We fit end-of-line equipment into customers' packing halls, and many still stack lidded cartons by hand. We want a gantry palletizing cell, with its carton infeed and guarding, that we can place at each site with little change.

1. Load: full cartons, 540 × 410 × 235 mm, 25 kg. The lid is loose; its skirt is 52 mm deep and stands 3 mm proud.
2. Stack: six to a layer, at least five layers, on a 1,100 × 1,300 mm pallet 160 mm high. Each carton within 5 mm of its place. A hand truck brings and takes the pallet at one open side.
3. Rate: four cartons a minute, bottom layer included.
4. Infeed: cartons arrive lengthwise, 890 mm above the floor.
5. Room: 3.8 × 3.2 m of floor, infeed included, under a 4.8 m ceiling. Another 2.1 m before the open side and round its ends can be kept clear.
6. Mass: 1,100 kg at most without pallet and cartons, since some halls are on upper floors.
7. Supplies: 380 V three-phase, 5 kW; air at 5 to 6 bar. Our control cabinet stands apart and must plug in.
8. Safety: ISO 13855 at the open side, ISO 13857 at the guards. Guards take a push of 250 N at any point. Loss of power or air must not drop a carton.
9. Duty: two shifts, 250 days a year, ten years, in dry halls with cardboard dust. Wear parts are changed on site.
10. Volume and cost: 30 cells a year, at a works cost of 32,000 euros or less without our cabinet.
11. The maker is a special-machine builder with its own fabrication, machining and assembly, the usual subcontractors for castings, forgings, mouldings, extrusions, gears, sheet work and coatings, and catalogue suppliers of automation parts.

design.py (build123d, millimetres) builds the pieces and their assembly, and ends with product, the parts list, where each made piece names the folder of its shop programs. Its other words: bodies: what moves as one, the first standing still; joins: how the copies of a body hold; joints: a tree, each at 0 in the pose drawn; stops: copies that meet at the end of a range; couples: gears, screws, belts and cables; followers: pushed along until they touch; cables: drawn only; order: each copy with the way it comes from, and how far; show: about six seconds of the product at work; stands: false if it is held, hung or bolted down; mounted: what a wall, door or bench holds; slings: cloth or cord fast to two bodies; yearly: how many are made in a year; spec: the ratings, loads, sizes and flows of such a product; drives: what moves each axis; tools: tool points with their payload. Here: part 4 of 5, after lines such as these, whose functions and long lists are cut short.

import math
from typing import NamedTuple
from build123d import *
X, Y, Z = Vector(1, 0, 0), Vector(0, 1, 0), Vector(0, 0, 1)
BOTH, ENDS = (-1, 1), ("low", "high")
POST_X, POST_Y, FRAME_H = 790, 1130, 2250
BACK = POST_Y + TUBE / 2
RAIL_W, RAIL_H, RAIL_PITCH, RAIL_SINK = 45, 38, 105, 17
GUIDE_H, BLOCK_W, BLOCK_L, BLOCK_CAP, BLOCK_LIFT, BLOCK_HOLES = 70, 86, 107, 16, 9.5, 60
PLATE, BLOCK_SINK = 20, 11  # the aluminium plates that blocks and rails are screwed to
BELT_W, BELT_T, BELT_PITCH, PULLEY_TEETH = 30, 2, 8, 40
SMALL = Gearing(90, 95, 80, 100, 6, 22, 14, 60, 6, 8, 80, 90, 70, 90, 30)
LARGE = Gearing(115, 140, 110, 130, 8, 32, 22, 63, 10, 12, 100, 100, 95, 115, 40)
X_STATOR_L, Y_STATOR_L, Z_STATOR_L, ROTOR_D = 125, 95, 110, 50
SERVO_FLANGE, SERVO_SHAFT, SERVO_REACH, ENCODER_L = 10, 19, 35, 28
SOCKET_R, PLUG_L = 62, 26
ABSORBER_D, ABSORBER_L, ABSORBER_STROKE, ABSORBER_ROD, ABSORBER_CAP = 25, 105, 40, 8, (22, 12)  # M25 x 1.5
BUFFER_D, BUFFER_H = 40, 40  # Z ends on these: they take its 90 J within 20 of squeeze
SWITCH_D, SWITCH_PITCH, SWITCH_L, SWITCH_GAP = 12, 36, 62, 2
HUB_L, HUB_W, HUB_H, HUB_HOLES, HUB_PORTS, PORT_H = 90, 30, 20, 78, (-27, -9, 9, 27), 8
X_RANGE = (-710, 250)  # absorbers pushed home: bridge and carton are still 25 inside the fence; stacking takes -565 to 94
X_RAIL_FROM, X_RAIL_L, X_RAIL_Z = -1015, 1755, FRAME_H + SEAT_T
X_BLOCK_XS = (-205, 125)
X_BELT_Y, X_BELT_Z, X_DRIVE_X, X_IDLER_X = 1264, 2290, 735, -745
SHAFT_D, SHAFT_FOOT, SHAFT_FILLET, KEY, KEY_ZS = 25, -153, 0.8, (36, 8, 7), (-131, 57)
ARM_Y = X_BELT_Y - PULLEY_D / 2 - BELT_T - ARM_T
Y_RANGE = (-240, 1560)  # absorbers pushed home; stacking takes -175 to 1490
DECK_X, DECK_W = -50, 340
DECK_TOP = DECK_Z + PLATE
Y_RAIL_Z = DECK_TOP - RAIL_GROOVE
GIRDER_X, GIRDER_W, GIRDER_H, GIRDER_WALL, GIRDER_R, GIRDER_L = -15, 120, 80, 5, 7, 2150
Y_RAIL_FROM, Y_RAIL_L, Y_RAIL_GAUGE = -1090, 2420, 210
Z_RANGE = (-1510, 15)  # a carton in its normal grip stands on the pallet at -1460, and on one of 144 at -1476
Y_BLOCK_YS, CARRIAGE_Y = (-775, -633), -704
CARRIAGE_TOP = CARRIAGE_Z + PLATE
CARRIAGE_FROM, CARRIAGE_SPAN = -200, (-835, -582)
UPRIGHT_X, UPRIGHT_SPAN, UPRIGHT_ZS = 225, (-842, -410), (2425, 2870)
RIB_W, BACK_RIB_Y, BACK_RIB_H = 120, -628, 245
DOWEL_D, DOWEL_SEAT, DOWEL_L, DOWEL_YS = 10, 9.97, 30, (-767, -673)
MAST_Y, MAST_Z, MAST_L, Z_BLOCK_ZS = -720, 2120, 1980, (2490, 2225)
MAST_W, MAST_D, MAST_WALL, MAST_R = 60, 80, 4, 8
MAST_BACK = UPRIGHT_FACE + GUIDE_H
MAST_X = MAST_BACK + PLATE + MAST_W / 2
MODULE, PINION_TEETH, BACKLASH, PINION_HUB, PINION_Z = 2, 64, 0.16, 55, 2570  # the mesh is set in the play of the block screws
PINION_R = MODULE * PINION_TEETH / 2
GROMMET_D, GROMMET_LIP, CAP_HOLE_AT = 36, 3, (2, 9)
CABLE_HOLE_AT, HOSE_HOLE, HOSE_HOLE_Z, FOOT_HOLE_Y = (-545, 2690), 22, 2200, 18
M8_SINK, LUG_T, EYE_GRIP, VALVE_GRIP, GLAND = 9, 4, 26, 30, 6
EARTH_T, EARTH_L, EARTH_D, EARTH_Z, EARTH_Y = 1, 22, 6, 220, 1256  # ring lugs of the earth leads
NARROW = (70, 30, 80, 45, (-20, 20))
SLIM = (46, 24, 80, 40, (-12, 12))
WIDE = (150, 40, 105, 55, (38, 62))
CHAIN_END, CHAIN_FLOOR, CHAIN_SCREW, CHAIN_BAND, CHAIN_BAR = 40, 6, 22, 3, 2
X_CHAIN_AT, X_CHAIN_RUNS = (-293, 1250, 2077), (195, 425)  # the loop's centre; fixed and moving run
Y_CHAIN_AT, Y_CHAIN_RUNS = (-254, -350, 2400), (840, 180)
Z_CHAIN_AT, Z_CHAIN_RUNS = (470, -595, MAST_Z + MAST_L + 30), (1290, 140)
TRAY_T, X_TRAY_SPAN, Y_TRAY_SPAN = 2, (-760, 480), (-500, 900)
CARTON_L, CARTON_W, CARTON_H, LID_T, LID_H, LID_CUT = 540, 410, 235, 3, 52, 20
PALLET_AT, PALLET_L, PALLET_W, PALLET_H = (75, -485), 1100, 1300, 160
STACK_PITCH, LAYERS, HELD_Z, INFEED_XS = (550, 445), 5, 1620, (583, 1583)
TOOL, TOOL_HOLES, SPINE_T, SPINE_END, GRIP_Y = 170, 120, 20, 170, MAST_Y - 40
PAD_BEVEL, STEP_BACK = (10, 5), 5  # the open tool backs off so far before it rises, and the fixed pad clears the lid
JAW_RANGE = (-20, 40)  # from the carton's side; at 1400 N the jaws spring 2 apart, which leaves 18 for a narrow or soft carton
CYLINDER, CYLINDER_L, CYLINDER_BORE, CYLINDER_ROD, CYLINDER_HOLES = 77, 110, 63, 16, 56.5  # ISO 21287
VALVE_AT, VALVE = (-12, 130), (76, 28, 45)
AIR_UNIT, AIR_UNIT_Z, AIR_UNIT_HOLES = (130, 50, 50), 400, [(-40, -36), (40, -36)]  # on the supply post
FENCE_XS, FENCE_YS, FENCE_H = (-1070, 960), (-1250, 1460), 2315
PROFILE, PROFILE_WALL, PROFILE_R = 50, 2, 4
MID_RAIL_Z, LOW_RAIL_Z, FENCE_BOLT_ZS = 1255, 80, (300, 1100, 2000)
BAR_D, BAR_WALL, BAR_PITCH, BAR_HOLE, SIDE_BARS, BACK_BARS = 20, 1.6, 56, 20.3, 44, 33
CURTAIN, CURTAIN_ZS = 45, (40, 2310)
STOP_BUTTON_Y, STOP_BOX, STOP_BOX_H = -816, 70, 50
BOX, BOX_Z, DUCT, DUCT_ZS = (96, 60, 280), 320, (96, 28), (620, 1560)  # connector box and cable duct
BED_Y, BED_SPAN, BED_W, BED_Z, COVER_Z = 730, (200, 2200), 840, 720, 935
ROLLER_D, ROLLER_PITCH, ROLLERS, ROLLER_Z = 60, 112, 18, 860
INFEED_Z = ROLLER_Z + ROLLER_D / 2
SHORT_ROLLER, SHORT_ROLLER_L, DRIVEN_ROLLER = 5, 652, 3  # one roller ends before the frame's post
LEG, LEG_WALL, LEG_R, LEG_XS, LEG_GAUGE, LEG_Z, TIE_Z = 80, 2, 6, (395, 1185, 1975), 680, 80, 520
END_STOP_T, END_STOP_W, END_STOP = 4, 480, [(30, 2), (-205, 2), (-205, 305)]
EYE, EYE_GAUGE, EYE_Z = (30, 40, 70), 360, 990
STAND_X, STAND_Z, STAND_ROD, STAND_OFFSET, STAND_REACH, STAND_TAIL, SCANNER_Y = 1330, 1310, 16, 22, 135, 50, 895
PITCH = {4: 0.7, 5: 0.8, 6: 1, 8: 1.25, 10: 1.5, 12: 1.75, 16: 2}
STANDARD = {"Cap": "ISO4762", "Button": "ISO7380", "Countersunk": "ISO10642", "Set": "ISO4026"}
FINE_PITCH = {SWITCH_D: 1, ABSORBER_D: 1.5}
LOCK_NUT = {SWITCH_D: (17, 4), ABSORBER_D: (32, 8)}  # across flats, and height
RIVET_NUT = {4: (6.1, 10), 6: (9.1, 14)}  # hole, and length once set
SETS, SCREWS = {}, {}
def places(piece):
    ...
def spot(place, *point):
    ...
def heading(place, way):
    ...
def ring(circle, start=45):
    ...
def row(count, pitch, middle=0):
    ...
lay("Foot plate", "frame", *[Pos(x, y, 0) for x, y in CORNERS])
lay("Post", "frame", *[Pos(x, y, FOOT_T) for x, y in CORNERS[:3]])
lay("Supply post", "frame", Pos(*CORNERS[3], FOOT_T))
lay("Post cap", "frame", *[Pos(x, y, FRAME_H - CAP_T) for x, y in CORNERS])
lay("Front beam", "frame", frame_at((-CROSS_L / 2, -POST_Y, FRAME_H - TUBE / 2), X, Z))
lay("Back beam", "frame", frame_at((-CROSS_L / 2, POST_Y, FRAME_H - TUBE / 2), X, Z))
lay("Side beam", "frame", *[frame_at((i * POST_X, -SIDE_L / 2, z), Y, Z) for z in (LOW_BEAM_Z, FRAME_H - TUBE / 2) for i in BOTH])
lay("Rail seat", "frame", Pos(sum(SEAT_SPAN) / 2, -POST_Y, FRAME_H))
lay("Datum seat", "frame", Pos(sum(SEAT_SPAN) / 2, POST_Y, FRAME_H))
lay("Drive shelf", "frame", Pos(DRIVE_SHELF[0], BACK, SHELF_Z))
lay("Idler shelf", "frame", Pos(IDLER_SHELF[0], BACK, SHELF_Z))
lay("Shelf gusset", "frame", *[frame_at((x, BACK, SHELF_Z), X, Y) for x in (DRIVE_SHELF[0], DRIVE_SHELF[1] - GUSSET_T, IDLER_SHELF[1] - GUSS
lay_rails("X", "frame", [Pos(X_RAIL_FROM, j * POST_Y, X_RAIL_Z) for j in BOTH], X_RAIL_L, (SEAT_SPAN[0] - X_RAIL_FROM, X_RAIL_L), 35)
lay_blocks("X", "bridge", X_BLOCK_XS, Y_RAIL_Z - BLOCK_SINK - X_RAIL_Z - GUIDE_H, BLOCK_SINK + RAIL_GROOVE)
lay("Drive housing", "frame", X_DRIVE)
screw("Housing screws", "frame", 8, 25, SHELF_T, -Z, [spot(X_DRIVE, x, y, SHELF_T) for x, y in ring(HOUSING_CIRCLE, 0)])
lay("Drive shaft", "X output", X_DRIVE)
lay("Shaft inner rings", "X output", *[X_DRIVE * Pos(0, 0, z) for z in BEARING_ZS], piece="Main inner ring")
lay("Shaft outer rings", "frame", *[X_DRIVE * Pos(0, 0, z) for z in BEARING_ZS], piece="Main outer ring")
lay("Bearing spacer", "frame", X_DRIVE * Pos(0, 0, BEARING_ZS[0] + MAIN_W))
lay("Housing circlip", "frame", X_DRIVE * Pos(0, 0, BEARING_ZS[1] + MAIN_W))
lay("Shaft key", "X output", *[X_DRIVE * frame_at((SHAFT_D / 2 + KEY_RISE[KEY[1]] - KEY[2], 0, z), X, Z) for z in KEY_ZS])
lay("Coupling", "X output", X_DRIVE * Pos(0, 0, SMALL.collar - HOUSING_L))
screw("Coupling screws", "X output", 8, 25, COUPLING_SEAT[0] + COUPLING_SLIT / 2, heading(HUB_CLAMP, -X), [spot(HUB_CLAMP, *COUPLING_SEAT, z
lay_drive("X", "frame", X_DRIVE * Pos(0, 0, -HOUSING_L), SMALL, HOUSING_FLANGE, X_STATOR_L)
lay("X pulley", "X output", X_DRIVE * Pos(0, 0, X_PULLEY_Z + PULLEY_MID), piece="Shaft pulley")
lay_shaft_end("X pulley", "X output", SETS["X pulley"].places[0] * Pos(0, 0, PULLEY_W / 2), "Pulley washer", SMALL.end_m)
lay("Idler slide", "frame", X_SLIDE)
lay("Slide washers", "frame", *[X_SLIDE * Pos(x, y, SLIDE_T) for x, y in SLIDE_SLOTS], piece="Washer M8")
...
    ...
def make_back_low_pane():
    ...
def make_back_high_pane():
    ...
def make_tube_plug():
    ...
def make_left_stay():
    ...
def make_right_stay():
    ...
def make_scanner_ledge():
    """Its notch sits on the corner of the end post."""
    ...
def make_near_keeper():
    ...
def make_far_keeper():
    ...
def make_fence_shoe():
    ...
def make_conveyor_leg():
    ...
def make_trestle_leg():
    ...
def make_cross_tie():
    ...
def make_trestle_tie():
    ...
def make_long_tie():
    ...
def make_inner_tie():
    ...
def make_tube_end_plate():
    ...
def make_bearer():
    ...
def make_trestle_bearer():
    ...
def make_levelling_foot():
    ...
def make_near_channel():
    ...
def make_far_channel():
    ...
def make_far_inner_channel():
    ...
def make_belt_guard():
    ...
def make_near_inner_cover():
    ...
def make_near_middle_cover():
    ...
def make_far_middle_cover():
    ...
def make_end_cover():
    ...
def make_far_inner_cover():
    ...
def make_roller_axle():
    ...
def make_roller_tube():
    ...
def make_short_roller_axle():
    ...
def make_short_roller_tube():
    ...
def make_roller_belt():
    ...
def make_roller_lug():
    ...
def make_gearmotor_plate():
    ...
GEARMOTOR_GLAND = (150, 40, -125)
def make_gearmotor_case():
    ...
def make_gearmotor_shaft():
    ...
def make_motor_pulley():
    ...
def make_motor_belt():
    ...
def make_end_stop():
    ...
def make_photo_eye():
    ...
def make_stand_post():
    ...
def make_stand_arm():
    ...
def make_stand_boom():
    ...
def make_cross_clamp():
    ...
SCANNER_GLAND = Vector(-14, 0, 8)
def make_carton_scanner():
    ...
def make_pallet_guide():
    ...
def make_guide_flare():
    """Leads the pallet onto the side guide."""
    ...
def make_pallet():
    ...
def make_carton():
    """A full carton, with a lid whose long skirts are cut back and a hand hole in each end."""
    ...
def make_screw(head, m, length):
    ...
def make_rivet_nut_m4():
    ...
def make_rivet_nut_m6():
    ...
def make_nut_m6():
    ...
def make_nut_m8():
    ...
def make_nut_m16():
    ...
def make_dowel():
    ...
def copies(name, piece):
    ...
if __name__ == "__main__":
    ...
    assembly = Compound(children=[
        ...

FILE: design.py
        *copies("Idler pulley", make_idler_pulley()),  # Idler pulley
        *copies("Circlip", make_circlip()),  # Circlip
        *copies("Axle cap", make_axle_cap()),  # Axle cap
        *copies("X belt", make_x_belt()),  # X belt
        *copies("Absorber body", make_absorber_body()),  # Absorber body
        *copies("Absorber rod", make_absorber_rod()),  # Absorber rod
        *copies("Absorber nut", make_absorber_nut()),  # Absorber nut
        *copies("Long switch flag", make_long_switch_flag()),  # Long switch flag
        *copies("X tray", make_x_tray()),  # X tray
        *copies("Rivet nut M4", make_rivet_nut_m4()),  # Rivet nut M4
        *copies("X cable chain", make_x_cable_chain()),  # X cable chain
        *copies("X chain end", make_x_chain_end()),  # X chain end
        *copies("Bridge tube", make_bridge_tube()),  # Bridge tube
        *copies("Bridge cap", make_bridge_cap()),  # Bridge cap
        *copies("Bridge deck", make_bridge_deck()),  # Bridge deck
        *copies("Block seat", make_block_seat()),  # Block seat
        *copies("Drive arm", make_drive_arm()),  # Drive arm
        *copies("Arm striker", make_arm_striker()),  # Arm striker
        *copies("X chain carrier", make_x_chain_carrier()),  # X chain carrier
        *copies("Belt clamp", make_belt_clamp()),  # Belt clamp
        *copies("Proximity switch", make_proximity_switch()),  # Proximity switch
        *copies("Switch nut", make_switch_nut()),  # Switch nut
        *copies("Sensor hub", make_sensor_hub()),  # Sensor hub
        *copies("Y rail", make_y_rail()),  # Y rail
        *copies("Motor mount foot", make_motor_mount_foot()),  # Motor mount foot
        *copies("Motor mount toe", make_motor_mount_toe()),  # Motor mount toe
        *copies("Motor mount plate", make_motor_mount_plate()),  # Motor mount plate
        *copies("Motor mount cheek", make_motor_mount_cheek()),  # Motor mount cheek
        *copies("Y servo stator", make_y_servo_stator()),  # Y servo stator
        *copies("Y servo rotor", make_y_servo_rotor()),  # Y servo rotor
        *copies("Y servo brake", make_y_servo_brake()),  # Y servo brake
        *copies("Y servo encoder", make_y_servo_encoder()),  # Y servo encoder
        *copies("Toothed pulley", make_toothed_pulley()),  # Toothed pulley
        *copies("Idler angle", make_idler_angle()),  # Idler angle
        *copies("Jack block", make_jack_block()),  # Jack block
        *copies("Axle washer", make_axle_washer()),  # Axle washer
        *copies("Y belt", make_y_belt()),  # Y belt
        *copies("Tall switch flag", make_tall_switch_flag()),  # Tall switch flag
        *copies("Absorber holder", make_absorber_holder()),  # Absorber holder
        *copies("Y tray", make_y_tray()),  # Y tray
        *copies("Y cable chain", make_y_cable_chain()),  # Y cable chain
        *copies("Y chain end", make_y_chain_end()),  # Y chain end
        *copies("Carriage plate", make_carriage_plate()),  # Carriage plate
        *copies("Upright", make_upright()),  # Upright
        *copies("Long grommet", make_long_grommet()),  # Long grommet
        *copies("Front rib", make_front_rib()),  # Front rib
        *copies("Back rib", make_back_rib()),  # Back rib
        *copies("Apron rib", make_apron_rib()),  # Apron rib
        *copies("Dowel", make_dowel()),  # Dowel
        *copies("Clamp spacer", make_clamp_spacer()),  # Clamp spacer
        *copies("Clamp presser", make_clamp_presser()),  # Clamp presser
        *copies("Carriage striker", make_carriage_striker()),  # Carriage striker
        *copies("Y chain carrier", make_y_chain_carrier()),  # Y chain carrier
        *copies("Chain spacer", make_chain_spacer()),  # Chain spacer
        *copies("Reducer 115 case", make_reducer_115_case()),  # Reducer 115 case
        *copies("Reducer 115 output", make_reducer_115_output()),  # Reducer 115 output
        *copies("Reducer 115 sun", make_reducer_115_sun()),  # Reducer 115 sun
        *copies("Z servo stator", make_z_servo_stator()),  # Z servo stator
        *copies("Z servo rotor", make_z_servo_rotor()),  # Z servo rotor
        *copies("Z servo brake", make_z_servo_brake()),  # Z servo brake
        *copies("Z servo encoder", make_z_servo_encoder()),  # Z servo encoder
        *copies("Pinion", make_pinion()),  # Pinion
        *copies("Pinion washer", make_pinion_washer()),  # Pinion washer
        *copies("Z rail", make_z_rail()),  # Z rail
        *copies("Mast tube", make_mast_tube()),  # Mast tube
        *copies("Mast cap", make_mast_cap()),  # Mast cap
        *copies("Grommet", make_grommet()),  # Grommet
        *copies("Mast plate", make_mast_plate()),  # Mast plate
        *copies("Tool flange", make_tool_flange()),  # Tool flange
        *copies("Chain hanger", make_chain_hanger()),  # Chain hanger
        *copies("Rack bar", make_rack_bar()),  # Rack bar
        *copies("Rack", make_rack()),  # Rack
        *copies("Mast lug", make_mast_lug()),  # Mast lug
        *copies("Switch flag", make_switch_flag()),  # Switch flag
        *copies("Outrigger", make_outrigger()),  # Outrigger
        *copies("Chain tongue", make_chain_tongue()),  # Chain tongue
        *copies("Buffer knee", make_buffer_knee()),  # Buffer knee
        *copies("Mast buffer", make_mast_buffer()),  # Mast buffer
        *copies("Z cable chain", make_z_cable_chain()),  # Z cable chain
        *copies("Z chain end", make_z_chain_end()),  # Z chain end
        *copies("Gripper spine", make_gripper_spine()),  # Gripper spine
        *copies("Jaw block", make_jaw_block()),  # Jaw block
        *copies("Bushing block", make_bushing_block()),  # Bushing block
        *copies("Cylinder block", make_cylinder_block()),  # Cylinder block
        *copies("Gripper side", make_gripper_side()),  # Gripper side
        *copies("Ball bushing", make_ball_bushing()),  # Ball bushing
        *copies("Jaw rod", make_jaw_rod()),  # Jaw rod
        *copies("Jaw socket", make_jaw_socket()),  # Jaw socket
        *copies("Cylinder barrel", make_cylinder_barrel()),  # Cylinder barrel
        *copies("Cylinder piston", make_cylinder_piston()),  # Cylinder piston
        *copies("Jaw pad", make_jaw_pad()),  # Jaw pad
        *copies("Jaw plate", make_jaw_plate()),  # Jaw plate
        *copies("Jaw comb", make_jaw_comb()),  # Jaw comb
        *copies("Solenoid valve", make_solenoid_valve()),  # Solenoid valve
        *copies("Left end post", make_left_end_post()),  # Left end post
        *copies("Fence corner post", make_fence_corner_post()),  # Fence corner post
        *copies("Side top rail", make_side_top_rail()),  # Side top rail
        *copies("Left mid rail", make_left_mid_rail()),  # Left mid rail
        *copies("Left low rail", make_left_low_rail()),  # Left low rail
        *copies("Fence bar", make_fence_bar()),  # Fence bar
        *copies("Fence shoe", make_fence_shoe()),  # Fence shoe
        *copies("Right end post", make_right_end_post()),  # Right end post
        *copies("Right mid rail", make_right_mid_rail()),  # Right mid rail
        *copies("Right low rail", make_right_low_rail()),  # Right low rail
        *copies("Back top rail", make_back_top_rail()),  # Back top rail
        *copies("Back mid rail", make_back_mid_rail()),  # Back mid rail
        *copies("Back low rail", make_back_low_rail()),  # Back low rail
        *copies("Upper bar", make_upper_bar()),  # Upper bar
        *copies("Hanging bar", make_hanging_bar()),  # Hanging bar
        *copies("Stub bar", make_stub_bar()),  # Stub bar
        *copies("Tube plug", make_tube_plug()),  # Tube plug
        *copies("Left low pane", make_left_low_pane()),  # Left low pane
        *copies("Right low pane", make_right_low_pane()),  # Right low pane
        *copies("Right rear pane", make_right_rear_pane()),  # Right rear pane
        *copies("Side high pane", make_side_high_pane()),  # Side high pane
        *copies("Back low pane", make_back_low_pane()),  # Back low pane
        *copies("Back high pane", make_back_high_pane()),  # Back high pane
        *copies("Nut M8", make_nut_m8()),  # Nut M8
        *copies("Light curtain", make_light_curtain()),  # Light curtain
        *copies("Left stay", make_left_stay()),  # Left stay
        *copies("Right stay", make_right_stay()),  # Right stay
        *copies("Scanner ledge", make_scanner_ledge()),  # Scanner ledge
        *copies("Safety scanner", make_safety_scanner()),  # Safety scanner
        *copies("Stop button box", make_stop_button_box()),  # Stop button box
        *copies("Stop button head", make_stop_button_head()),  # Stop button head
        *copies("Connector box", make_connector_box()),  # Connector box
        *copies("Cable duct", make_cable_duct()),  # Cable duct
        *copies("Air service unit", make_air_service_unit()),  # Air service unit
        *copies("Rivet nut M6", make_rivet_nut_m6()),  # Rivet nut M6
        *copies("Trestle leg", make_trestle_leg()),  # Trestle leg
        *copies("Conveyor leg", make_conveyor_leg()),  # Conveyor leg
        *copies("Tube end plate", make_tube_end_plate()),  # Tube end plate
        *copies("Levelling foot", make_levelling_foot()),  # Levelling foot
        *copies("Nut M16", make_nut_m16()),  # Nut M16
        *copies("Trestle tie", make_trestle_tie()),  # Trestle tie
        *copies("Cross tie", make_cross_tie()),  # Cross tie
        *copies("Long tie", make_long_tie()),  # Long tie
        *copies("Inner tie", make_inner_tie()),  # Inner tie
        *copies("Trestle bearer", make_trestle_bearer()),  # Trestle bearer
        *copies("Bearer", make_bearer()),  # Bearer
        *copies("Near channel", make_near_channel()),  # Near channel
        *copies("Far channel", make_far_channel()),  # Far channel
        *copies("Far inner channel", make_far_inner_channel()),  # Far inner channel
        *copies("Near inner cover", make_near_inner_cover()),  # Near inner cover
        *copies("Near middle cover", make_near_middle_cover()),  # Near middle cover
        *copies("Far inner cover", make_far_inner_cover()),  # Far inner cover
        *copies("Far middle cover", make_far_middle_cover()),  # Far middle cover
        *copies("End cover", make_end_cover()),  # End cover
        *copies("Belt guard", make_belt_guard()),  # Belt guard
        *copies("Near keeper", make_near_keeper()),  # Near keeper
        *copies("Far keeper", make_far_keeper()),  # Far keeper
        *copies("Nut M6", make_nut_m6()),  # Nut M6
        *copies("Roller axle", make_roller_axle()),  # Roller axle
        *copies("Roller tube", make_roller_tube()),  # Roller tube
        *copies("Short roller axle", make_short_roller_axle()),  # Short roller axle
        *copies("Short roller tube", make_short_roller_tube()),  # Short roller tube
        *copies("Roller belt", make_roller_belt()),  # Roller belt
        *copies("Roller lug", make_roller_lug()),  # Roller lug
        *copies("Gearmotor plate", make_gearmotor_plate()),  # Gearmotor plate
        *copies("Gearmotor case", make_gearmotor_case()),  # Gearmotor case
        *copies("Gearmotor shaft", make_gearmotor_shaft()),  # Gearmotor shaft
        *copies("Motor pulley", make_motor_pulley()),  # Motor pulley
        *copies("Motor belt", make_motor_belt()),  # Motor belt
        *copies("End stop", make_end_stop()),  # End stop
        *copies("Photo eye", make_photo_eye()),  # Photo eye
        *copies("Stand post", make_stand_post()),  # Stand post
        *copies("Stand arm", make_stand_arm()),  # Stand arm
        *copies("Stand boom", make_stand_boom()),  # Stand boom
        *copies("Cross clamp", make_cross_clamp()),  # Cross clamp
        *copies("Carton scanner", make_carton_scanner()),  # Carton scanner
        *copies("Earth lug", make_earth_lug()),  # Earth lug
        *copies("Pallet guide", make_pallet_guide()),  # Pallet guide
        *copies("Guide flare", make_guide_flare()),  # Guide flare
        *copies("Pallet", make_pallet()),  # Pallet
        *copies("Carton", make_carton()),  # Carton
        *copies("Button screw M4x12", make_screw("Button", 4, 12)),  # Button screw M4x12
        *copies("Button screw M4x16", make_screw("Button", 4, 16)),  # Button screw M4x16
        *copies("Cap screw M4x30", make_screw("Cap", 4, 30)),  # Cap screw M4x30
        *copies("Cap screw M4x40", make_screw("Cap", 4, 40)),  # Cap screw M4x40
        *copies("Cap screw M6x8", make_screw("Cap", 6, 8)),  # Cap screw M6x8
        *copies("Cap screw M6x10", make_screw("Cap", 6, 10)),  # Cap screw M6x10
        *copies("Cap screw M6x12", make_screw("Cap", 6, 12)),  # Cap screw M6x12
        *copies("Cap screw M6x14", make_screw("Cap", 6, 14)),  # Cap screw M6x14
        *copies("Cap screw M6x16", make_screw("Cap", 6, 16)),  # Cap screw M6x16
        *copies("Cap screw M6x20", make_screw("Cap", 6, 20)),  # Cap screw M6x20
        *copies("Cap screw M6x25", make_screw("Cap", 6, 25)),  # Cap screw M6x25
        *copies("Cap screw M6x35", make_screw("Cap", 6, 35)),  # Cap screw M6x35
        *copies("Cap screw M6x60", make_screw("Cap", 6, 60)),  # Cap screw M6x60
        *copies("Cap screw M8x12", make_screw("Cap", 8, 12)),  # Cap screw M8x12
        *copies("Cap screw M8x16", make_screw("Cap", 8, 16)),  # Cap screw M8x16
        *copies("Cap screw M8x20", make_screw("Cap", 8, 20)),  # Cap screw M8x20
        *copies("Cap screw M8x25", make_screw("Cap", 8, 25)),  # Cap screw M8x25
        *copies("Cap screw M8x30", make_screw("Cap", 8, 30)),  # Cap screw M8x30
        *copies("Cap screw M8x35", make_screw("Cap", 8, 35)),  # Cap screw M8x35
        *copies("Cap screw M8x45", make_screw("Cap", 8, 45)),  # Cap screw M8x45
        *copies("Cap screw M8x65", make_screw("Cap", 8, 65)),  # Cap screw M8x65
        *copies("Cap screw M10x25", make_screw("Cap", 10, 25)),  # Cap screw M10x25
        *copies("Cap screw M10x30", make_screw("Cap", 10, 30)),  # Cap screw M10x30
        *copies("Cap screw M10x40", make_screw("Cap", 10, 40)),  # Cap screw M10x40
        *copies("Cap screw M10x70", make_screw("Cap", 10, 70)),  # Cap screw M10x70
        *copies("Cap screw M12x25", make_screw("Cap", 12, 25)),  # Cap screw M12x25
        *copies("Cap screw M12x35", make_screw("Cap", 12, 35)),  # Cap screw M12x35
        *copies("Cap screw M12x40", make_screw("Cap", 12, 40)),  # Cap screw M12x40
        *copies("Cap screw M16x25", make_screw("Cap", 16, 25)),  # Cap screw M16x25

        *copies("Countersunk screw M4x16", make_screw("Countersunk", 4, 16)),  # Countersunk screw M4x16
        *copies("Countersunk screw M4x20", make_screw("Countersunk", 4, 20)),  # Countersunk screw M4x20
        *copies("Countersunk screw M5x50", make_screw("Countersunk", 5, 50)),  # Countersunk screw M5x50
        *copies("Countersunk screw M6x65", make_screw("Countersunk", 6, 65)),  # Countersunk screw M6x65
        *copies("Set screw M6x12", make_screw("Set", 6, 12)),  # Set screw M6x12
    ])


# ======== The product ========
def names(*labels):
    return [name for label in labels for name in SETS[label].names]


def one(label, k=0):
    return SETS[label].names[k]


def made(material, finish, *pieces):
    return {piece: {"folder": piece.lower().replace(" ", "_"), "material": material, "finish": finish} for piece in pieces}


def thread(m, start, end, male=False, pitch=None):
    return {"male": male, "d": m, "pitch": pitch or PITCH[m], "from": list(start), "to": list(end)}


def threads_for(own, label, depth):
    s = SCREWS[label]
    return [thread(s.m, spot(at, 0, 0, -s.grip), spot(at, 0, 0, -s.grip - depth)) for at in seen_from(own, label)]


def bought(name, material, finish, grams=None, threads=None, **more):
    return {"bought": name, "material": material, "finish": finish, **({"grams": grams} if grams else {}), **({"threads": threads} if threads else {}), **more}


def block_pieces(piece, name):
    holes = [thread(10, (x, y, GUIDE_H), (x, y, GUIDE_H - 19)) for x in row(2, BLOCK_HOLES) for y in row(2, BLOCK_HOLES)]
    return {piece: bought(name, RACE, "#55585a steel", 2550, holes), f"{piece} caps": bought(name, "acetal (POM)", "#a8231c plastic", 180)}


def reducer_pieces(g, ratio, radial, grams):
    name = f"planetary reducer size {g.side}, {ratio}:1, output on tapered rollers for {radial} N radial, lip seals, greased for life"
    faces = [thread(g.m, (x, y, 0), (x, y, -18)) for x, y in ring(g.circle)] + [thread(g.m, (x, y, -g.length), (x, y, 18 - g.length)) for x, y in ring(g.servo_circle)]
    return {f"Reducer {g.side} case": bought(name, ALU, PALE_BLUE, grams[0], faces),
            f"Reducer {g.side} output": bought(name, C45, "steel", grams[1], [thread(g.end_m, (0, 0, g.reach), (0, 0, g.reach - 20))]),
            f"Reducer {g.side} sun": bought(name, C45, "steel", grams[2])}


def servo_pieces(axis, name, length, grams):
    def socket(z):
        return [thread(16, (SOCKET_R, 0, z), (SOCKET_R - 11, 0, z), pitch=1)]
    return {f"{axis} servo stator": bought(name, ALU, PALE_BLUE, grams[0], socket(ENCODER_L / 2 - length)),
            f"{axis} servo rotor": bought(name, C45, "steel", grams[1]),
            f"{axis} servo brake": bought(name, STEEL, PALE_BLUE, grams[2]),
            f"{axis} servo encoder": bought(name, ALU, PALE_BLUE, 200, socket(-ENCODER_L / 2))}


def chain_piece(size, runs):
    return bought(f"energy chain {size[0]} x {size[1]}, R{size[2]}, {round(sum(runs) + math.pi * size[2], -1):.0f} long", "PA6", "#17171a plastic", flexible=True)


def chain_end_piece(size):
    inserts = [thread(6, (-CHAIN_SCREW, y, 0), (-CHAIN_SCREW, y, CHAIN_FLOOR)) for y in size[4]]
    return bought(f"end bracket for energy chain {size[0]} x {size[1]}", "PA6-GF30", "#17171a plastic", None, inserts)


STEEL, SHEET, C45, STAINLESS = "mild steel S235", "steel DC01", "steel C45", "stainless steel 304"
ALU, ALU_PROFILE, ALU_SHEET, RACE = "aluminium 6061-T6", "aluminium 6063-T6", "aluminium 5052-H32", "bearing steel 100Cr6"
BEIGE, DARK, MID_GREY, LIGHT_GREY, BLUE_GREY = "#c3c4ae paint", "#5b5e61 paint", "#8b8e98 paint", "#c6c4c8 paint", "#a3acb4 paint"
PALE_BLUE, STAND_GREY = "#c0cbf2 paint", "#b4b1af paint"
SERVO = "AC servo motor 400 V {}, {} N m, 3000 rpm (5000 at most), rotor {} kg cm2, IP65, with 17-bit absolute encoder and 24 V spring brake of {} N m"
RATIOS = {"X": 16, "Y": 16, "Z": 25}  # the loaded bridge and carriage come to 10 and 7 times their rotors' inertia
ABSORBER = f"hydraulic shock absorber M25 x 1.5, stroke {ABSORBER_STROKE}, 300 J, self-resetting"
MAIN_BEARING = "deep groove ball bearing 6206-2RS, 30 x 62 x 16"
AIR_CYLINDER = "compact air cylinder ISO 21287, bore 63, stroke 60, long rod, with two reed switches and two meter-out flow controls, one with a pilot check and hand bleed"
GEARMOTOR_NAME, STOP_NAME = "worm gear motor 400 V 0.37 kW, size 40, 25:1, 56 rpm", "emergency stop button in its box, two opening contacts"

PIECES = {
    **made(STEEL, BEIGE, "Post", "Supply post", "Post cap", "Front beam", "Back beam", "Side beam", "Left stay", "Right stay"),
    **made(STEEL, DARK, "Foot plate", "Rail seat", "Datum seat", "Drive arm", "Arm striker", "X chain carrier", "Y chain carrier", "Jack block"),
    **made(STEEL, MID_GREY, "Drive shelf", "Idler shelf", "Shelf gusset", "Pull lug", "Idler slide", "Idler angle",
           "Motor mount foot", "Motor mount toe", "Motor mount plate", "Motor mount cheek"),
    **made(STEEL, "zinc steel", "Pulley washer", "Axle washer", "Switch flag", "Long switch flag", "Clamp presser"),
    **made(STEEL, "blackened steel", "Pinion washer", "Tall switch flag"),
    **made(C45, "blackened steel", "Drive shaft", "Idler axle", "Pinion"),
    **made(C45, "steel", "Rack"),
    **made(ALU, "aluminium", "Drive housing", "Bearing spacer", "Axle cap", "Gripper spine", "Gripper side", "Jaw block", "Bushing block", "Cylinder block", "Cross clamp", "Clamp spacer"),
    **made(ALU, "black anodised aluminium", "Idler pulley", "Chain spacer"),
    **made(ALU, DARK, "Bridge tube", "Bridge cap", "Bridge deck", "Block seat", "Absorber holder", "Carriage plate", "Carriage striker", "Upright", "Front rib", "Back rib", "Apron rib",
           "Mast plate", "Tool flange", "Rack bar", "Mast lug", "Outrigger", "Buffer knee", "Chain tongue"),
    **made(ALU, BEIGE, "Mast tube", "Mast cap"),
    **made(ALU, MID_GREY, "Jaw comb", "Jaw socket"),
    **made(ALU, BLUE_GREY, "Jaw plate"),
    **made(ALU_SHEET, MID_GREY, "Chain hanger", "X tray", "Y tray"),
    **made("hardened shaft steel", "steel", "Jaw rod"),
    **made("rubber NR", "black rubber", "Jaw pad"),
    **made("PC", "#dfe8ee plastic", "Left low pane", "Right low pane", "Right rear pane", "Side high pane", "Back low pane", "Back high pane"),
    **made(ALU_PROFILE, LIGHT_GREY, "Left end post", "Right end post", "Fence corner post", "Side top rail", "Left mid rail", "Left low rail", "Right mid rail", "Right low rail",
           "Back top rail", "Back mid rail", "Back low rail"),
    **made(ALU, LIGHT_GREY, "Fence bar", "Upper bar", "Hanging bar", "Stub bar", "Fence shoe", "Scanner ledge", "Near keeper", "Far keeper"),
    **made(STEEL, STAND_GREY, "Conveyor leg", "Trestle leg", "Tube end plate", "Cross tie", "Trestle tie", "Long tie", "Inner tie", "Bearer", "Trestle bearer",
           "Roller lug", "Gearmotor plate", "Pallet guide", "Guide flare"),
    **made(STEEL, BLUE_GREY, "Near channel", "Far channel", "Far inner channel", "End stop"),
    **made(SHEET, BLUE_GREY, "Near inner cover", "Near middle cover", "Far inner cover", "Far middle cover", "End cover", "Belt guard"),
    **made(STAINLESS, "stainless steel", "Stand post", "Stand arm", "Stand boom"),
    **{f"{axis} rail": bought(f"linear guide rail HGR45, {length} long", RACE, "#ececee steel", round(10.4 * length)) for axis, length in zip("XYZ", (X_RAIL_L, Y_RAIL_L, MAST_L))},
    **block_pieces("Guide block", "linear guide block HGH45CA"),
    **reducer_pieces(SMALL, RATIOS["X"], 4500, (2200, 1300, 300)),
    **reducer_pieces(LARGE, RATIOS["Z"], 6700, (4200, 3300, 300)),
    **servo_pieces("X", SERVO.format("1 kW", 3.18, 3.7, 4), X_STATOR_L, (2100, 1400, 550)),
    **servo_pieces("Y", SERVO.format("750 W", 2.39, 2.9, 3.2), Y_STATOR_L, (1650, 1100, 550)),
    **servo_pieces("Z", SERVO.format("1.5 kW", 4.77, 4.4, 10), Z_STATOR_L, (2900, 1600, 1100)),
    "Servo plug": bought("keyed circular plug M16, 630 V 16 A", "PA6", "black plastic", 15, [thread(16, (0, 0, 0), (0, 0, -8), True, 1)]),
    "Bearing inner ring": {"bought": "BEARING 6205"},
    "Bearing outer ring": {"bought": "BEARING 6205"},
    "Circlip": bought("circlip DIN 472 52 x 2", "spring steel", "blackened steel", flexible=True),
    "Main inner ring": bought(MAIN_BEARING, RACE, "steel", 70),
    "Main outer ring": bought(MAIN_BEARING, RACE, "steel", 130),
    "Housing circlip": bought("circlip DIN 472 62 x 2", "spring steel", "blackened steel", flexible=True),
    "Shaft key": bought("parallel key DIN 6885 A 8 x 7 x 36", C45, "steel"),
    "Coupling": bought("backlash-free jaw coupling size 28, 160 N m, steel clamping hubs, bores 22 and 25 with keyways", C45, "blackened steel", 1500, threads_for("Coupling", "Coupling screws", 19)),
    **{piece: bought(f"timing pulley HTD 8M, 40 teeth, for a 30 belt, with taper bush 1610, bore {bore} with keyway", C45, "blackened steel")
       for piece, bore in (("Shaft pulley", SHAFT_D), ("Toothed pulley", SMALL.shaft))},
    "X belt": bought("timing belt HTD 8M, 30 wide, steel cords, 3280 long", "TPU", "#262628 rubber"),
    "Y belt": bought("timing belt HTD 8M, 30 wide, steel cords, 4720 long", "TPU", "#262628 rubber"),
    "Belt clamp": bought("toothed clamp plate for HTD 8M, 30 wide", ALU, "aluminium"),
    "Absorber body": bought(ABSORBER, C45, "blackened steel", 300, [thread(ABSORBER_D, (0, 0, 0), (0, 0, -ABSORBER_L), True, FINE_PITCH[ABSORBER_D])]),
    "Absorber rod": bought(ABSORBER, C45, "blackened steel", 60),

    **{piece: bought(f"lock nut M{d} x {FINE_PITCH[d]}", STEEL, finish, None, [thread(d, (0, 0, 0), (0, 0, LOCK_NUT[d][1]), pitch=FINE_PITCH[d])])
       for piece, d, finish in (("Absorber nut", ABSORBER_D, "blackened steel"), ("Switch nut", SWITCH_D, "nickel"))},
    "Mast buffer": bought(f"polyurethane buffer {BUFFER_D} x {BUFFER_H}, 100 J, with steel face and M8 stud", "TPU", "black rubber", 100, [thread(8, (0, 0, 0), (0, 0, -10), True)]),
    "Earth lug": bought("earth ring terminal M6 for 6 mm2 wire, tinned", "copper", "nickel"),
    "Proximity switch": bought("inductive proximity sensor M12, flush, 24 V, range 3", "brass C360", "nickel", 25, [thread(12, (0, 0, SWITCH_L - 4), (0, 0, 0), True, 1)]),
    "Sensor hub": bought("field I/O hub, 8 ports M8, 24 V, IP67", "PA6", "#4a4c50 plastic", 110),
    "X cable chain": chain_piece(NARROW, X_CHAIN_RUNS),
    "Y cable chain": chain_piece(SLIM, Y_CHAIN_RUNS),
    "Z cable chain": chain_piece(WIDE, Z_CHAIN_RUNS),
    **{f"{axis} chain end": chain_end_piece(size) for axis, size in zip("XYZ", (NARROW, SLIM, WIDE))},
    **{piece: bought(f"rubber grommet for a {GROMMET_D} hole in a {wall} wall", "rubber EPDM", "black rubber") for piece, wall in (("Grommet", MAST_WALL), ("Long grommet", PLATE))},
    "Tube plug": bought(f"ribbed plug for tube {BAR_D} x {BAR_WALL}", "LDPE", "#c6c4c8 plastic"),
    "Ball bushing": bought("self-aligning linear ball bushing 25 x 40 x 58, 0.5 degree, 3950 N, sealed", RACE, "steel", 140),
    "Cylinder barrel": bought(AIR_CYLINDER, ALU, "aluminium", 850, threads_for("Cylinder barrel", "Cylinder screws", 18)),
    "Cylinder piston": bought(AIR_CYLINDER, STAINLESS, "steel", 350, [thread(10, (0, 0, PISTON_REACH), (0, 0, PISTON_REACH - 22))]),
    "Solenoid valve": bought("5/2 double solenoid valve 24 V 2 W with silencers and pressure switch", ALU, "#dcdcde paint", 180),
    "Air service unit": bought("air service unit G1/4: lockable shut-off valve, filter regulator with gauge, soft-start and dump valve 24 V 2 W", ALU, MID_GREY, 900),
    "Light curtain": bought("safety light curtain type 4, 24 V, 2270 high; sender or receiver", ALU_PROFILE, "#eeea1e paint", 3500, threads_for("Left curtain", "Left curtain screws", 17)),
    "Safety scanner": bought("safety laser scanner type 3, PL d, 24 V 6 W, 270 degrees, field of 3 m at a resolution of 50, response 60 ms, with foot plate and keyed M12 socket", ALU, MID_GREY, 600),
    "Stop button box": bought(STOP_NAME, "PC", "#eeea1e plastic", 180),
    "Stop button head": bought(STOP_NAME, "PC", "#c0281e plastic", 20),
    "Connector box": bought("terminal box with two keyed heavy-duty sockets, 500 V 16 A, and an air inlet", ALU, LIGHT_GREY, 1800),
    "Cable duct": bought("cable duct 96 x 28", "PVC", "#b4b1af plastic"),
    "Levelling foot": bought("levelling foot 100, M16", STEEL, "#34302e paint", 520, [thread(16, (0, 0, 34), (0, 0, 120), True)]),
    **{f"{kind} {part}": bought(f"conveyor roller 60 x 1.5, {length} long, on ball bearings, with poly-V head", STEEL, "zinc steel", round(per_mm * length), threads)
       for kind, length in (("Roller", BED_W), ("Short roller", SHORT_ROLLER_L))
       for part, per_mm, threads in (("axle", 1.2, [thread(8, (0, 0, 0), (0, 0, 20)), thread(8, (0, 0, length), (0, 0, length - 20))]), ("tube", 2.3, None))},
    "Roller belt": bought("elastic poly-V belt 4 PJ 348", "rubber EPDM", "black rubber"),
    "Motor belt": bought("elastic poly-V belt 4 PJ 520", "rubber EPDM", "black rubber"),
    "Motor pulley": bought("poly-V pulley PJ 80, bore 18 with keyway", STEEL, "blackened steel"),
    "Gearmotor case": bought(GEARMOTOR_NAME, ALU, MID_GREY, 8200, threads_for("Gearmotor case", "Gearmotor screws", 15)),
    "Gearmotor shaft": bought(GEARMOTOR_NAME, C45, "steel", 340, [thread(8, (0, 0, MOTOR_LANE + MOTOR_PULLEY_W / 2 - 1), (0, 0, MOTOR_LANE + MOTOR_PULLEY_W / 2 - 21))]),
    "Photo eye": bought("photoelectric sensor 24 V", "ABS", "black plastic", 80),
    "Carton scanner": bought("carton sensor 24 V with M8 stud", "ABS", "#14245e plastic", 250, [thread(8, (0, 0, 0), (0, 14, 0), True)]),
    "Pallet": bought("wooden pallet 1100 x 1300", "pine", "#ecc3a2 paint", prop=True),
    "Carton": bought("full carton with lid", "card", "#a8967a paint", 25000, prop=True),
    "Dowel": {"bought": f"ISO2338 {DOWEL_D}x{DOWEL_L}"},
    "Washer M8": {"bought": "ISO7089 M8"},
    **{f"Rivet nut M{m}": bought(f"flush rivet nut M{m}, knurled", STEEL, "zinc steel", None, [thread(m, (0, 0, 1.5 * m - length), (0, 0, -length))]) for m, (_, length) in RIVET_NUT.items()},
    "Nut M6": {"bought": "ISO4032 M6"},
    "Nut M8": {"bought": "ISO4032 M8"},
    "Nut M16": {"bought": "ISO4032 M16"},
    **{SETS[label].piece: {"bought": f"{STANDARD[s.head]} M{s.m}x{s.length}"} for label, s in SCREWS.items()},
}


def join(kind, first, second):
    """Copies pair off in turn; a single copy on one side takes all on the other."""
    a, b = (names(side) if isinstance(side, str) else side for side in (first, second))
    return [[a[k % len(a)], b[k % len(b)], kind] for k in range(max(len(a), len(b)))]


POSTS, LEGS, SEATS = names("Post", "Supply post"), names("Trestle leg", "Conveyor leg"), names("Rail seat", "Datum seat")
CROSS_TIES, BEARERS = names("Trestle tie", "Cross tie"), names("Trestle bearer", "Bearer")
WELDS = [  # MIG fillets on steel, TIG on aluminium
    ("Foot plate", POSTS), ("Post cap", POSTS), ("Front beam", POSTS[:2]), ("Back beam", POSTS[2:]), ("Side beam", POSTS[:2]), ("Side beam", POSTS[2:]),
    (SEATS, names("Front beam", "Back beam")), (SEATS, names("Post cap")[::2]), (names("Idler shelf", "Drive shelf"), POSTS[2:]), (names("Idler shelf", "Drive shelf"), "Back beam"),
    (names("Shelf gusset")[:2], "Drive shelf"), (names("Shelf gusset")[2:], "Idler shelf"), ("Shelf gusset", [one("Back beam"), POSTS[3], one("Back beam"), POSTS[2]]),
    ("Pull lug", "Idler shelf"), (names("Left stay", "Right stay"), POSTS[:2]),
    (names("Bridge cap", "Bridge deck"), "Bridge tube"), ("Block seat", "Bridge deck"), (names("X chain carrier", "Arm striker"), "Drive arm"), ("Guide flare", [one("Pallet guide", 1)]),
    ("Motor mount plate", "Motor mount foot"), *[("Motor mount cheek", f"Motor mount {part}") for part in ("plate", "foot", "toe")],
    (names("Mast plate", "Mast cap", "Tool flange", "Chain hanger"), "Mast tube"), (names("Tool flange", "Mast lug"), "Mast plate"),
    *[(f"{which} plate", f"{which} comb") for which in JAWS], ("Jaw socket", "Moving comb"),
    *[(names(f"{side} first post", f"{side} last post"), f"{side} {part}") for side in PANELS for part in ("top rail", "mid rail", "low rail", "shoes")],
    *[(f"{side} bars", f"{side} top rail") for side in PANELS], (names("Hanging bar", "Upper bar"), "Right top rail"), ("Stub bar", "Right low rail"),
    ("Scanner ledge", names("Left first post", "Right first post")),
    ("Leg plugs", LEGS), *[(ties, LEGS[k::2]) for ties in (CROSS_TIES, BEARERS) for k in (0, 1)], ("Long tie", LEGS[2:]), ("Inner tie", [LEGS[2], CROSS_TIES[1]]),
    ("Tie plugs", "Inner tie"), ("Roller lug", [one("Inner tie", 1)]), ("Gearmotor plate", [one("Inner tie")]), ("Belt guard", "Near channel"),
]

RIVETED = [
    (names("X flags nuts", "X tray nuts"), "Back beam"), (names("Box nuts", "Duct nuts", "Frame earth nut", "Air unit nuts"), "Supply post"),
    ("Stop button nuts", "Left mid rail"), ("Stay nuts", names("Left mid rail", "Right mid rail")), ("Fence earth nut", "Right low rail"),
    ("Cover nuts", [one("Near channel" if at.position.Y < BED_Y else "Far channel" if at.position.X > POST_X else "Far inner channel") for at in SETS["Cover nuts"].places]),
]
JOINS = [
    *[pair for a, b in WELDS for pair in join("weld", a, b)], *[pair for a, b in RIVETED for pair in join("crimp", a, b)],
    *join("press", "Shaft inner rings", "Drive shaft"), *join("press", "Shaft key", "Drive shaft"), *join("snap", "Housing circlip", "Drive housing"),
    *[pair for axis in "XY" for pair in join("press", f"{axis} idler outer rings", f"{axis} idler") + join("snap", f"{axis} idler circlip", f"{axis} idler")],
    *join("clamp", "Coupling", names("Drive shaft", "X reducer output")), *join("press", "Dowel", "Carriage plate"), *join("press", "Flange dowels", "Tool flange"),
    *join("glue", names("Ball bushing")[:2], "Guide block front"), *join("glue", names("Ball bushing")[2:], "Cylinder block"),
    *join("snap", names("Grommet", "Long grommet"), names("Mast cap", "Mast tube", "Upright")), *join("press", "Stub plugs", "Stub bar"),
    *[pair for which in JAWS for pair in join("glue", f"{which} pad", f"{which} plate")],
    *[pair for side in ("Left", "Back") for part in ("low", "high") for pair in join("glue", f"{side} {part} pane", f"{side} bars")],
    *join("glue", "Right low pane", names("Right bars")[:-2]), *join("glue", "Right rear pane", names("Right bars")[-2:]),
    *join("glue", "Right high pane", names("Right bars", "Upper bar", "Hanging bar")),
    *[pair for axis in "XYZ" for pair in join("snap", f"{axis} cable chain", names(f"{axis} chain fixed end", f"{axis} chain moving end"))],
]


def slide(name, on, moves, at, axis, travel, **more):
    return {"name": name, "type": "slide", "on": on, "moves": moves, "at": list(at), "axis": list(axis), "range": list(travel), **more}


def spindle(body, on, label):
    """A hinge, named as its body, about the z of that set's first copy."""
    at = SETS[label].places[0]
    return {"name": body, "type": "hinge", "on": on, "moves": body, "at": list(at.position), "axis": [round(v, 6) for v in heading(at, Z)]}


CARRIERS = {"X": "frame", "Y": "bridge", "Z": "carriage"}
FEED = INFEED_XS[0] - CARTON_L / 2 + LID_T - EYE_X - END_STOP_T
SET_DOWN = Vector(0, STEP_BACK, PALLET_H + LAYERS * CARTON_H - HELD_Z)  # the way of the freed carton, seen from the tool as it leaves
STRIKES = [(axis, at, f"{axis} {end} absorber", striker) for axis, travel, strikers in (("X", X_RANGE, names("Arm striker")), ("Y", Y_RANGE, 2 * names("Carriage striker")))
           for end, at, striker in zip(ENDS, travel, strikers)]
JOINTS = [  # within these ranges, the controller keeps the tool off the conveyor and the stack, and bars X over 80 with Y under -70, at the front right post
    slide("X", "frame", "bridge", (sum(X_BLOCK_XS) / 2, POST_Y, X_RAIL_Z + RAIL_H), X, X_RANGE),
    slide("Y", "bridge", "carriage", (DECK_X, CARRIAGE_Y, Y_RAIL_Z + RAIL_H), Y, Y_RANGE),
    slide("Z", "carriage", "mast", (MAST_BACK - RAIL_H, MAST_Y, Z_BLOCK_ZS[0]), Z, Z_RANGE),
    slide("jaw", "mast", "jaw", GRIPPER.position, Y, JAW_RANGE),
    *[slide(f"{axis} {end} absorber", CARRIERS[axis], f"{axis} {end} absorber", nose.position, [round(v) for v in heading(nose, Z)], (-ABSORBER_STROKE, 0))
      for axis in "XY" for end, nose in zip(ENDS, SETS[f"{axis} absorbers"].places)],
    *[spindle(f"{axis} {part}", on, f"{axis} reducer case") for axis, on in CARRIERS.items() for part in ("output", "rotor")],
    *[spindle(f"{axis} idler", CARRIERS[axis], f"{axis} idler") for axis in "XY"],
    spindle("conveyor drive", "frame", "Motor pulley"),
    *[spindle(f"roller {k + 1}", "frame", f"Roller {k}") for k in range(ROLLERS)],
    slide("set down", "mast", "held carton", (MAST_X, GRIP_Y, HELD_Z), SET_DOWN.normalized(), (0, SET_DOWN.length), loose=True, after={"jaw": JAW_RANGE[1]}, holds_by=names("Moving pad", "Held carton")),
    slide("to the stop", "frame", "waiting carton", (INFEED_XS[0], BED_Y, INFEED_Z), -X, (0, FEED), loose=True),
    slide("infeed", "frame", "arriving carton", (INFEED_XS[1], BED_Y, INFEED_Z), -X, (0, INFEED_XS[1] - INFEED_XS[0] - CARTON_L), loose=True),
]


def roller_couple(k):
    """Each roller is turned by its neighbour toward the driven one."""
    by = k + (1 if k < DRIVEN_ROLLER else -1)
    return {"follows": f"roller {k + 1}", "drive": f"roller {by + 1}", "between": names(f"Roller {k}", f"Roller {by}"), "belt": one("Roller belt", min(k, by))}


COUPLES = [
    *[{"follows": f"{axis} output", "drive": axis, "ratio": sense * 360 / (PULLEY_TEETH * BELT_PITCH), "between": names(f"{axis} belt clamp", f"{axis} pulley"), "belt": one(f"{axis} belt")}
      for axis, sense in (("X", 1), ("Y", -1))],
    *[{"follows": f"{axis} idler", "drive": f"{axis} output", "between": names(f"{axis} idler", f"{axis} pulley"), "belt": one(f"{axis} belt")} for axis in "XY"],
    {"follows": "Z output", "drive": "Z", "ratio": -math.degrees(1 / PINION_R), "between": names("Pinion", "Rack")},
    *[{"follows": f"{axis} rotor", "drive": f"{axis} output", "ratio": ratio, "between": names(f"{axis} reducer sun", f"{axis} reducer output"), "unit": True} for axis, ratio in RATIOS.items()],
    {"follows": f"roller {DRIVEN_ROLLER + 1}", "drive": "conveyor drive", "between": names(f"Roller {DRIVEN_ROLLER}", "Motor pulley"), "belt": one("Motor belt")},
    *[roller_couple(k) for k in (*range(DRIVEN_ROLLER - 1, -1, -1), *range(DRIVEN_ROLLER + 1, ROLLERS))],
]


# ---- Cables
def cable(d, *legs, finish="black rubber"):
    """Each leg is a body and its corners (x, y, z, and a bend radius if not four diameters)."""
    corners = [(body, Vector(*tuple(point)[:3]), (*point, 4 * d)[3]) for body, *points in legs for point in points]
    through = [(corners[0][0], corners[0][1], corners[1][1] - corners[0][1])]
    for (_, before, _), (body, point, radius), (_, after, _) in zip(corners, corners[1:], corners[2:]):
        come, go = point - before, after - point
        back = min(radius * math.tan(math.radians(come.get_angle(go)) / 2), (point - through[-1][1]).length, go.length / 2)
        if (point - through[-1][1]).length - back > 2:
            through.append((body, point - come.normalized() * back, come))
        through.append((body, point + go.normalized() * back, go))
    through.append((corners[-1][0], corners[-1][1], corners[-1][1] - corners[-2][1]))
    return {"d": d, "finish": finish, "through": [[body, [round(v, 1) for v in point], [round(v, 3) for v in way.normalized()]] for body, point, way in through]}


def plug(axis, k):
    return spot(SETS[f"{axis} plugs"].places[k], 0, 0, PLUG_L)


def port(hub, k, above=0):
    return spot(SETS[f"{hub} hub"].places[0], HUB_PORTS[k % 4], row(2, HUB_W / 2)[k // 4], HUB_H + PORT_H + above)


def into(hub, k, above=50):
    return port(hub, k, above), port(hub, k)

def up_the_post(k):
    x, y, z = spot(SETS["Connector box"].places[0], TOP_GLANDS[k])
    return (x, y, z + GLAND), (x, y, DUCT_ZS[1] + 50 + 10 * k)


def to_x_servo(k):
    rise, end = up_the_post(k), plug("X", 1 - k)
    x = end.X - 66 - 10 * k
    return "frame", *rise, (x, end.Y, rise[1][2]), (x, end.Y, end.Z), end


RISER_X = X_CHAIN_AT[0] + X_CHAIN_RUNS[1] + 33
RISER_YS, CROSSING_Z = row(6, 10, X_CHAIN_AT[1] + 20), Y_RAIL_Z - 6  # they cross the bridge tied under the Y rails' ends


def to_bridge(lane):
    """From the connector box up the post, through the X chain, and up between the belt's strands."""
    (x, _, z), r, y, rise = X_CHAIN_AT, NARROW[2], row(6, 10, X_CHAIN_AT[1])[lane], up_the_post(lane + 2)
    mouth = X_TRAY_SPAN[1] + 50
    return (("frame", *rise, (mouth, y, rise[1][2]), (mouth, y, z - r), (x - r, y, z - r, r)),
            ("bridge", (x - r, y, z + r, r), (RISER_X, y, z + r), (RISER_X, y, z + r + 66), (RISER_X, RISER_YS[lane], X_BELT_Z - 35), (RISER_X, RISER_YS[lane], CROSSING_Z)))


def to_y_servo(k):
    end = plug("Y", k)
    return "bridge", (end.X, RISER_YS[k], CROSSING_Z), (end.X, RISER_YS[k], end.Z), end


Y_LANES, Y_TURN = row(4, 9.5, Y_CHAIN_AT[0]), Y_CHAIN_AT[1] + Y_CHAIN_RUNS[1] + 50


def to_carriage(lane, height):
    """Over the deck's back head, down into the tray, through the Y chain and up behind the carriage."""
    (_, y, z), r, x = Y_CHAIN_AT, SLIM[2], Y_LANES[lane]
    return (("bridge", (x, ARM_Y + 14, DECK_TOP + 8), (x, GIRDER_L / 2 - 25, DECK_TOP + 8), (x, Y_TRAY_SPAN[1] + 20, z - r), (x, y - r, z - r, r)),
            ("carriage", (x, y - r, z + r, r), (x, Y_TURN, z + r), (x, Y_TURN, height)))


def over_the_bridge(lane, height):
    return (*to_bridge(5 - lane), ("bridge", (Y_LANES[lane], RISER_YS[5 - lane], CROSSING_Z)), *to_carriage(lane, height))


def to_mast(offset, down):
    """Through the upright and the Z chain, and over into the mast's open top."""
    (x, _, z), r, y, top = Z_CHAIN_AT, WIDE[2], CABLE_HOLE_AT[0] + offset, MAST_Z + MAST_L + 40
    low = z - Z_CHAIN_RUNS[1] - 36
    return (("carriage", (UPRIGHT_X - 90, y, CABLE_HOLE_AT[1]), (x - r, y, CABLE_HOLE_AT[1]), (x - r, y, z + r, r)),
            ("mast", (x + r, y, z + r, r), (x + r, y, low), (x - offset, y, low), (x - offset, y, top), (x - offset, down[1], top), (*down, top)))


def from_box(side, k):
    """Out of the connector box's left or right wall."""
    x, y, z = spot(SETS["Connector box"].places[0], SIDE_GLANDS[side][k])
    return (x + side * GLAND, y, z), (x + side * (62 - 8 * k), y, z)


def box_lead(d, side, k, height, *rest):
    start, knee = from_box(side, k)
    return cable(d, ("frame", start, knee, (*knee[:2], height), *rest), finish="grey rubber")


def scanner_lead(k, *corners):
    """From the lowest gland on its side of the box, along the fence and out under the low rail."""
    end, z = spot(places("Safety scanner")[k], LASER_GLAND) - GLAND * Z, LOW_RAIL_Z - PROFILE / 2 - 5
    return box_lead(5, BOTH[k], len(SIDE_GLANDS[BOTH[k]]) - 1, z, *[(x, y, z) for x, y in (*corners, (end.X, end.Y))], end)


def x_switch_lead(k):
    tail, over = spot(SETS["X switches"].places[k], 0, 0, SWITCH_L), port("Bridge", 5 + k, 34)
    y = ARM_Y + 26 + 5 * k
    return cable(4, ("bridge", tail, tail + 30 * Y, (tail.X, tail.Y + 30, CROSSING_Z), (tail.X, y, CROSSING_Z), (over.X, y, CROSSING_Z), (over.X, y, over.Z), *into("Bridge", 5 + k, 34)))


def y_switch_lead(k):
    tail = spot(SETS["Y switches"].places[k], 0, 0, SWITCH_L)
    return cable(4, ("carriage", tail, tail + 60 * Z, *into("Carriage", 4 + k, 40)))


def z_switch_lead(k):
    """Round the carriage plate's back edge."""
    tail, x, y = spot(SETS["Z switches"].places[k], 0, 0, SWITCH_L), UPRIGHT_X - RIB_W - 15, CARRIAGE_SPAN[1] + 8
    knee, z = tail.X - 36 + 6 * k, CARRIAGE_TOP + 24 + 6 * k
    return cable(4, ("carriage", tail, (knee, tail.Y, tail.Z), (knee, y, tail.Z), (knee, y, z), (x, y, z), (x, BACK_RIB_Y - 20, z + 60), *into("Carriage", k, 60)))


def earth_lead(what, *between):
    gland, lug = spot(SETS["Connector box"].places[0], EARTH_GLANDS[what]), EARTHS[what][0]
    corners = [gland - 50 * Z, *between, spot(lug, EARTH_L + 40, 0, EARTH_D / 2)] * bool(between)
    return cable(5, ("frame", gland - GLAND * Z, *corners, spot(lug, EARTH_L, 0, EARTH_D / 2)), finish="green rubber")


def cylinder_hose(k):
    """Round the spine's edge, and in between the side plates from behind."""
    start, end = spot(VALVE_PLACE, VALVE_PORTS[k]) - GLAND * X, spot(SETS["Cylinder barrel"].places[0], CYLINDER_PORTS[k])
    out, back = start.X - 44, end.X - 38 - 7 * k
    return cable(6, ("mast", start, (out, start.Y, start.Z), (out, start.Y, end.Z), (back, start.Y, end.Z), (back, end.Y, end.Z), end))


VALVE_TOP, VALVE_COIL = spot(VALVE_PLACE, 0, 0, VALVE[2] + GLAND), spot(VALVE_PLACE, VALVE_SOCKET) - GLAND * X
UNDER_BED, MOTOR_GLAND = BED_Z - 30, spot(GEARMOTOR, GEARMOTOR_GLAND) + GLAND * Y
PALLET_LEAD, DUMP_COIL = spot(PALLET_EYE, -EYE[0] / 2, 0, -GLAND), spot(AIR_PLACE, -AIR_UNIT[0] / 3, AIR_UNIT[1] / 2 + DUMP_COIL_H, AIR_UNIT[2] / 2)
AIR_FROM = spot(AIR_PLACE, AIR_OUTLET) + GLAND * Y
AIR_TO, DUMP_GLAND = (spot(SETS["Connector box"].places[0], point) - GLAND * X for point in AIR_GLANDS)
# The cabinet is left out; its leads plug into the connector box. Rails, from 380 V three-phase, 16 A, each behind its breaker:
#   servo drive X, 3.2 A (10 peak), and its brake output, 24 V 0.5 A -> cable 2; its encoder input -> cable 1
#   servo drive Y, 2.4 A (7.5 peak), and its brake output, 24 V 0.5 A -> cable 3; its encoder input -> cable 4
#   servo drive Z, 4.7 A (14 peak), and its brake output, 24 V 0.8 A -> cable 5; its encoder input -> cable 6
#     (motor cables are 4 x 1.0 mm2 with a brake pair, screened, on 16 A plugs; each drive trips on overload and has a braking resistor)
#   conveyor inverter, 1.1 A -> cable 7
#   24 V 4 A supply and the PLC's field bus -> cable 8 to the bridge hub, 9 to the carriage hub, 10 to the gripper hub
#     hub outputs: valve coils 11; hub inputs: X switches 15 to 17, Y switches 18 to 20, Z switches 21 to 23, jaw reed switches 24
#     PLC inputs: carton sensor 12, pallet eye 34 (no cycle without a pallet at the back guide)
#   safety relay, two channels, reset by hand: light curtain 25 and 26, stop button 27, safety scanners 37 and 38 (24 V, 0.25 A each). A stop is of category 1 (SS1):
#     at once the servo drives brake with their peak force, which stands X and Y within 0.23 s and 130 mm; the hubs' output supply
#     (a core of its own in 8 to 10) goes off, and with it the valve coils; the dump valve, 35, vents the air
#     each servo drive lets its spring brake fall as soon as its axis stands, and keeps up its torque while the brake closes
#     after 0.3 s the relay's delayed contacts take the torque off the four motors and cut the brakes' supply
#     in a power cut the brakes alone stop X and Y within 200 mm
#     the scanners' fields lie 188 above the floor and reach 1850 before the open side and round its ends: ISO 13855, for a stopping time of 0.38 s in all
#     the curtain backs them up at the opening; the relay takes no reset until it and both fields are clear
#   air: service unit, set to 5 bar -> hose 36 to the connector box -> 28 to the valve -> 29 and 30 to the cylinder's flow controls
#     vented, the jaw cannot stroke; the pilot check keeps a gripped carton held until it is bled by hand
#   protective earth, 6 mm2: frame 31, fence 32, conveyor 33; bridge and carriage through their motors' earth cores
# Cable ties along beams, rails and rods are left off
CABLES = [
    *[cable(8, to_x_servo(k)) for k in (0, 1)],
    *[cable(8, *to_bridge(k), to_y_servo(k)) for k in (0, 1)],
    *[cable(8, *over_the_bridge(k, PINION_Z + 10 - 10 * k), ("carriage", (plug("Z", k).X, Y_TURN - 90, PINION_Z), plug("Z", k))) for k in (0, 1)],
    box_lead(8, 1, 0, UNDER_BED, (RIGHT - 40, BED_Y, UNDER_BED), MOTOR_GLAND + 80 * Y, MOTOR_GLAND),
    cable(6, *to_bridge(2), ("bridge", (RISER_X, RISER_YS[2], port("Bridge", 3, 50).Z), (0, RISER_YS[2], port("Bridge", 3, 50).Z), *into("Bridge", 3))),
    cable(6, ("bridge", *into("Bridge", 4)[::-1], (Y_RAIL_XS[0], X_BELT_Y, DECK_TOP + 60), (Y_LANES[3], X_BELT_Y + 10, DECK_TOP + 30)),
          *to_carriage(3, port("Carriage", 7, 170).Z), ("carriage", *into("Carriage", 7, 170))),
    cable(6, ("carriage", *into("Carriage", 3, 200)[::-1], (Y_RAIL_XS[1], CABLE_HOLE_AT[0] - 30, CABLE_HOLE_AT[1])), *to_mast(6, (MAST_X, MAST_Y + FOOT_HOLE_Y)),
          ("mast", (MAST_X, MAST_Y + FOOT_HOLE_Y, port("Gripper", 1, 50).Z), *into("Gripper", 1))),
    cable(4, ("mast", VALVE_COIL, VALVE_COIL - 36 * X, VALVE_COIL - (36, 0, 80), VALVE_COIL + (20, 0, -80), *into("Gripper", 2, 24))),
    box_lead(4, 1, 1, UNDER_BED + 10, (STAND_X, BACK + 6, UNDER_BED + 10), (STAND_X, BACK + 6, STAND_Z + 20), SCANNER_AT + (-22, 230, 8), SCANNER_AT + SCANNER_GLAND + GLAND * Y),
    *[box_lead(4, -1, k, UNDER_BED - 8 * k, (EYE_X - EYE[0] / 2, BACK + 10, UNDER_BED - 8 * k), (EYE_X - EYE[0] / 2, y, UNDER_BED - 8 * k), (EYE_X - EYE[0] / 2, y, EYE_Z - GLAND))
      for k, y in enumerate(row(2, EYE_GAUGE, BED_Y))],
    *[lead(k) for lead in (x_switch_lead, y_switch_lead, z_switch_lead) for k in range(3)],
    cable(4, ("mast", *[spot(SETS["Cylinder barrel"].places[0], -REED_X, CYLINDER / 2 + rise, -CYLINDER_L / 2) for rise in (-4, 30)], *into("Gripper", 7, 30))),
    box_lead(5, 1, 2, LOW_RAIL_Z, (RIGHT - 42, FRONT + 200, LOW_RAIL_Z), (RIGHT - 42, FRONT + CURTAIN / 2, LOW_RAIL_Z)),
    box_lead(5, -1, 2, LOW_RAIL_Z, (POST_X - 200, CORNER, LOW_RAIL_Z), (LEFT + 36, CORNER, LOW_RAIL_Z), (LEFT + 36, FRONT + CURTAIN / 2, LOW_RAIL_Z)),
    box_lead(5, -1, 3, 25, (FENCE_XS[0] - 25, BACK + 120, 25), (FENCE_XS[0] - 25, STOP_BUTTON_Y, 25), spot(STOP_BUTTON, STOP_GLAND) - GLAND * Z),
    cable(8, *over_the_bridge(2, CABLE_HOLE_AT[1]), *to_mast(-6, (MAST_X + 5, MAST_Y)),
          ("mast", (MAST_X + 5, MAST_Y, HOSE_HOLE_Z), (MAST_X + 5, MAST_Y + 70, HOSE_HOLE_Z), (VALVE_TOP.X, VALVE_TOP.Y, HOSE_HOLE_Z), VALVE_TOP)),
    *[cylinder_hose(k) for k in (0, 1)],
    earth_lead("Frame"), earth_lead("Fence", (RIGHT - 70, EARTH_Y, EARTH_Z)), earth_lead("Conveyor", (LEG_XS[0] + 150, BACK + 20, EARTH_Z), (LEG_XS[0] + 150, POST_Y, UNDER_BED)),
    box_lead(4, -1, 4, 40, (PALLET_AT[0], BACK + 12, 10), (PALLET_AT[0], PALLET_LEAD.Y, 10), PALLET_LEAD),
    cable(4, ("frame", DUMP_GLAND, (DUMP_COIL.X, DUMP_GLAND.Y, DUMP_GLAND.Z), (DUMP_COIL.X, DUMP_COIL.Y, DUMP_GLAND.Z), DUMP_COIL), finish="grey rubber"),
    cable(8, ("frame", AIR_FROM, (AIR_FROM.X, AIR_TO.Y, AIR_TO.Z), AIR_TO)),
    scanner_lead(0, (POST_X - 200, CORNER), (LEFT + 36, CORNER), (LEFT + 36, FRONT + 120)), scanner_lead(1, (RIGHT, POST_Y), (RIGHT, FRONT + 80)),
]


# ---- Order of assembly
def put(way, travel, *labels):
    return {"put": [name for label in labels for name in (names(label) if label in SETS else [label])], "from": [round(v, 6) for v in way], "travel": travel}


def first(*labels):
    return {"put": put(Z, 0, *labels)["put"]}


def fit(label, travel=None):
    """Along the copy's own z: screws, nuts, washers, buffers, switches and plugs."""
    return put(heading(SETS[label].places[0], Z), travel or (SCREWS[label].length + SCREWS[label].sunk + 5 if label in SCREWS else 20), label)


def bring(copies, *moves):
    """By several straight moves, counted from the place outward."""
    return {"put": copies, "path": [list(move) for move in moves]}
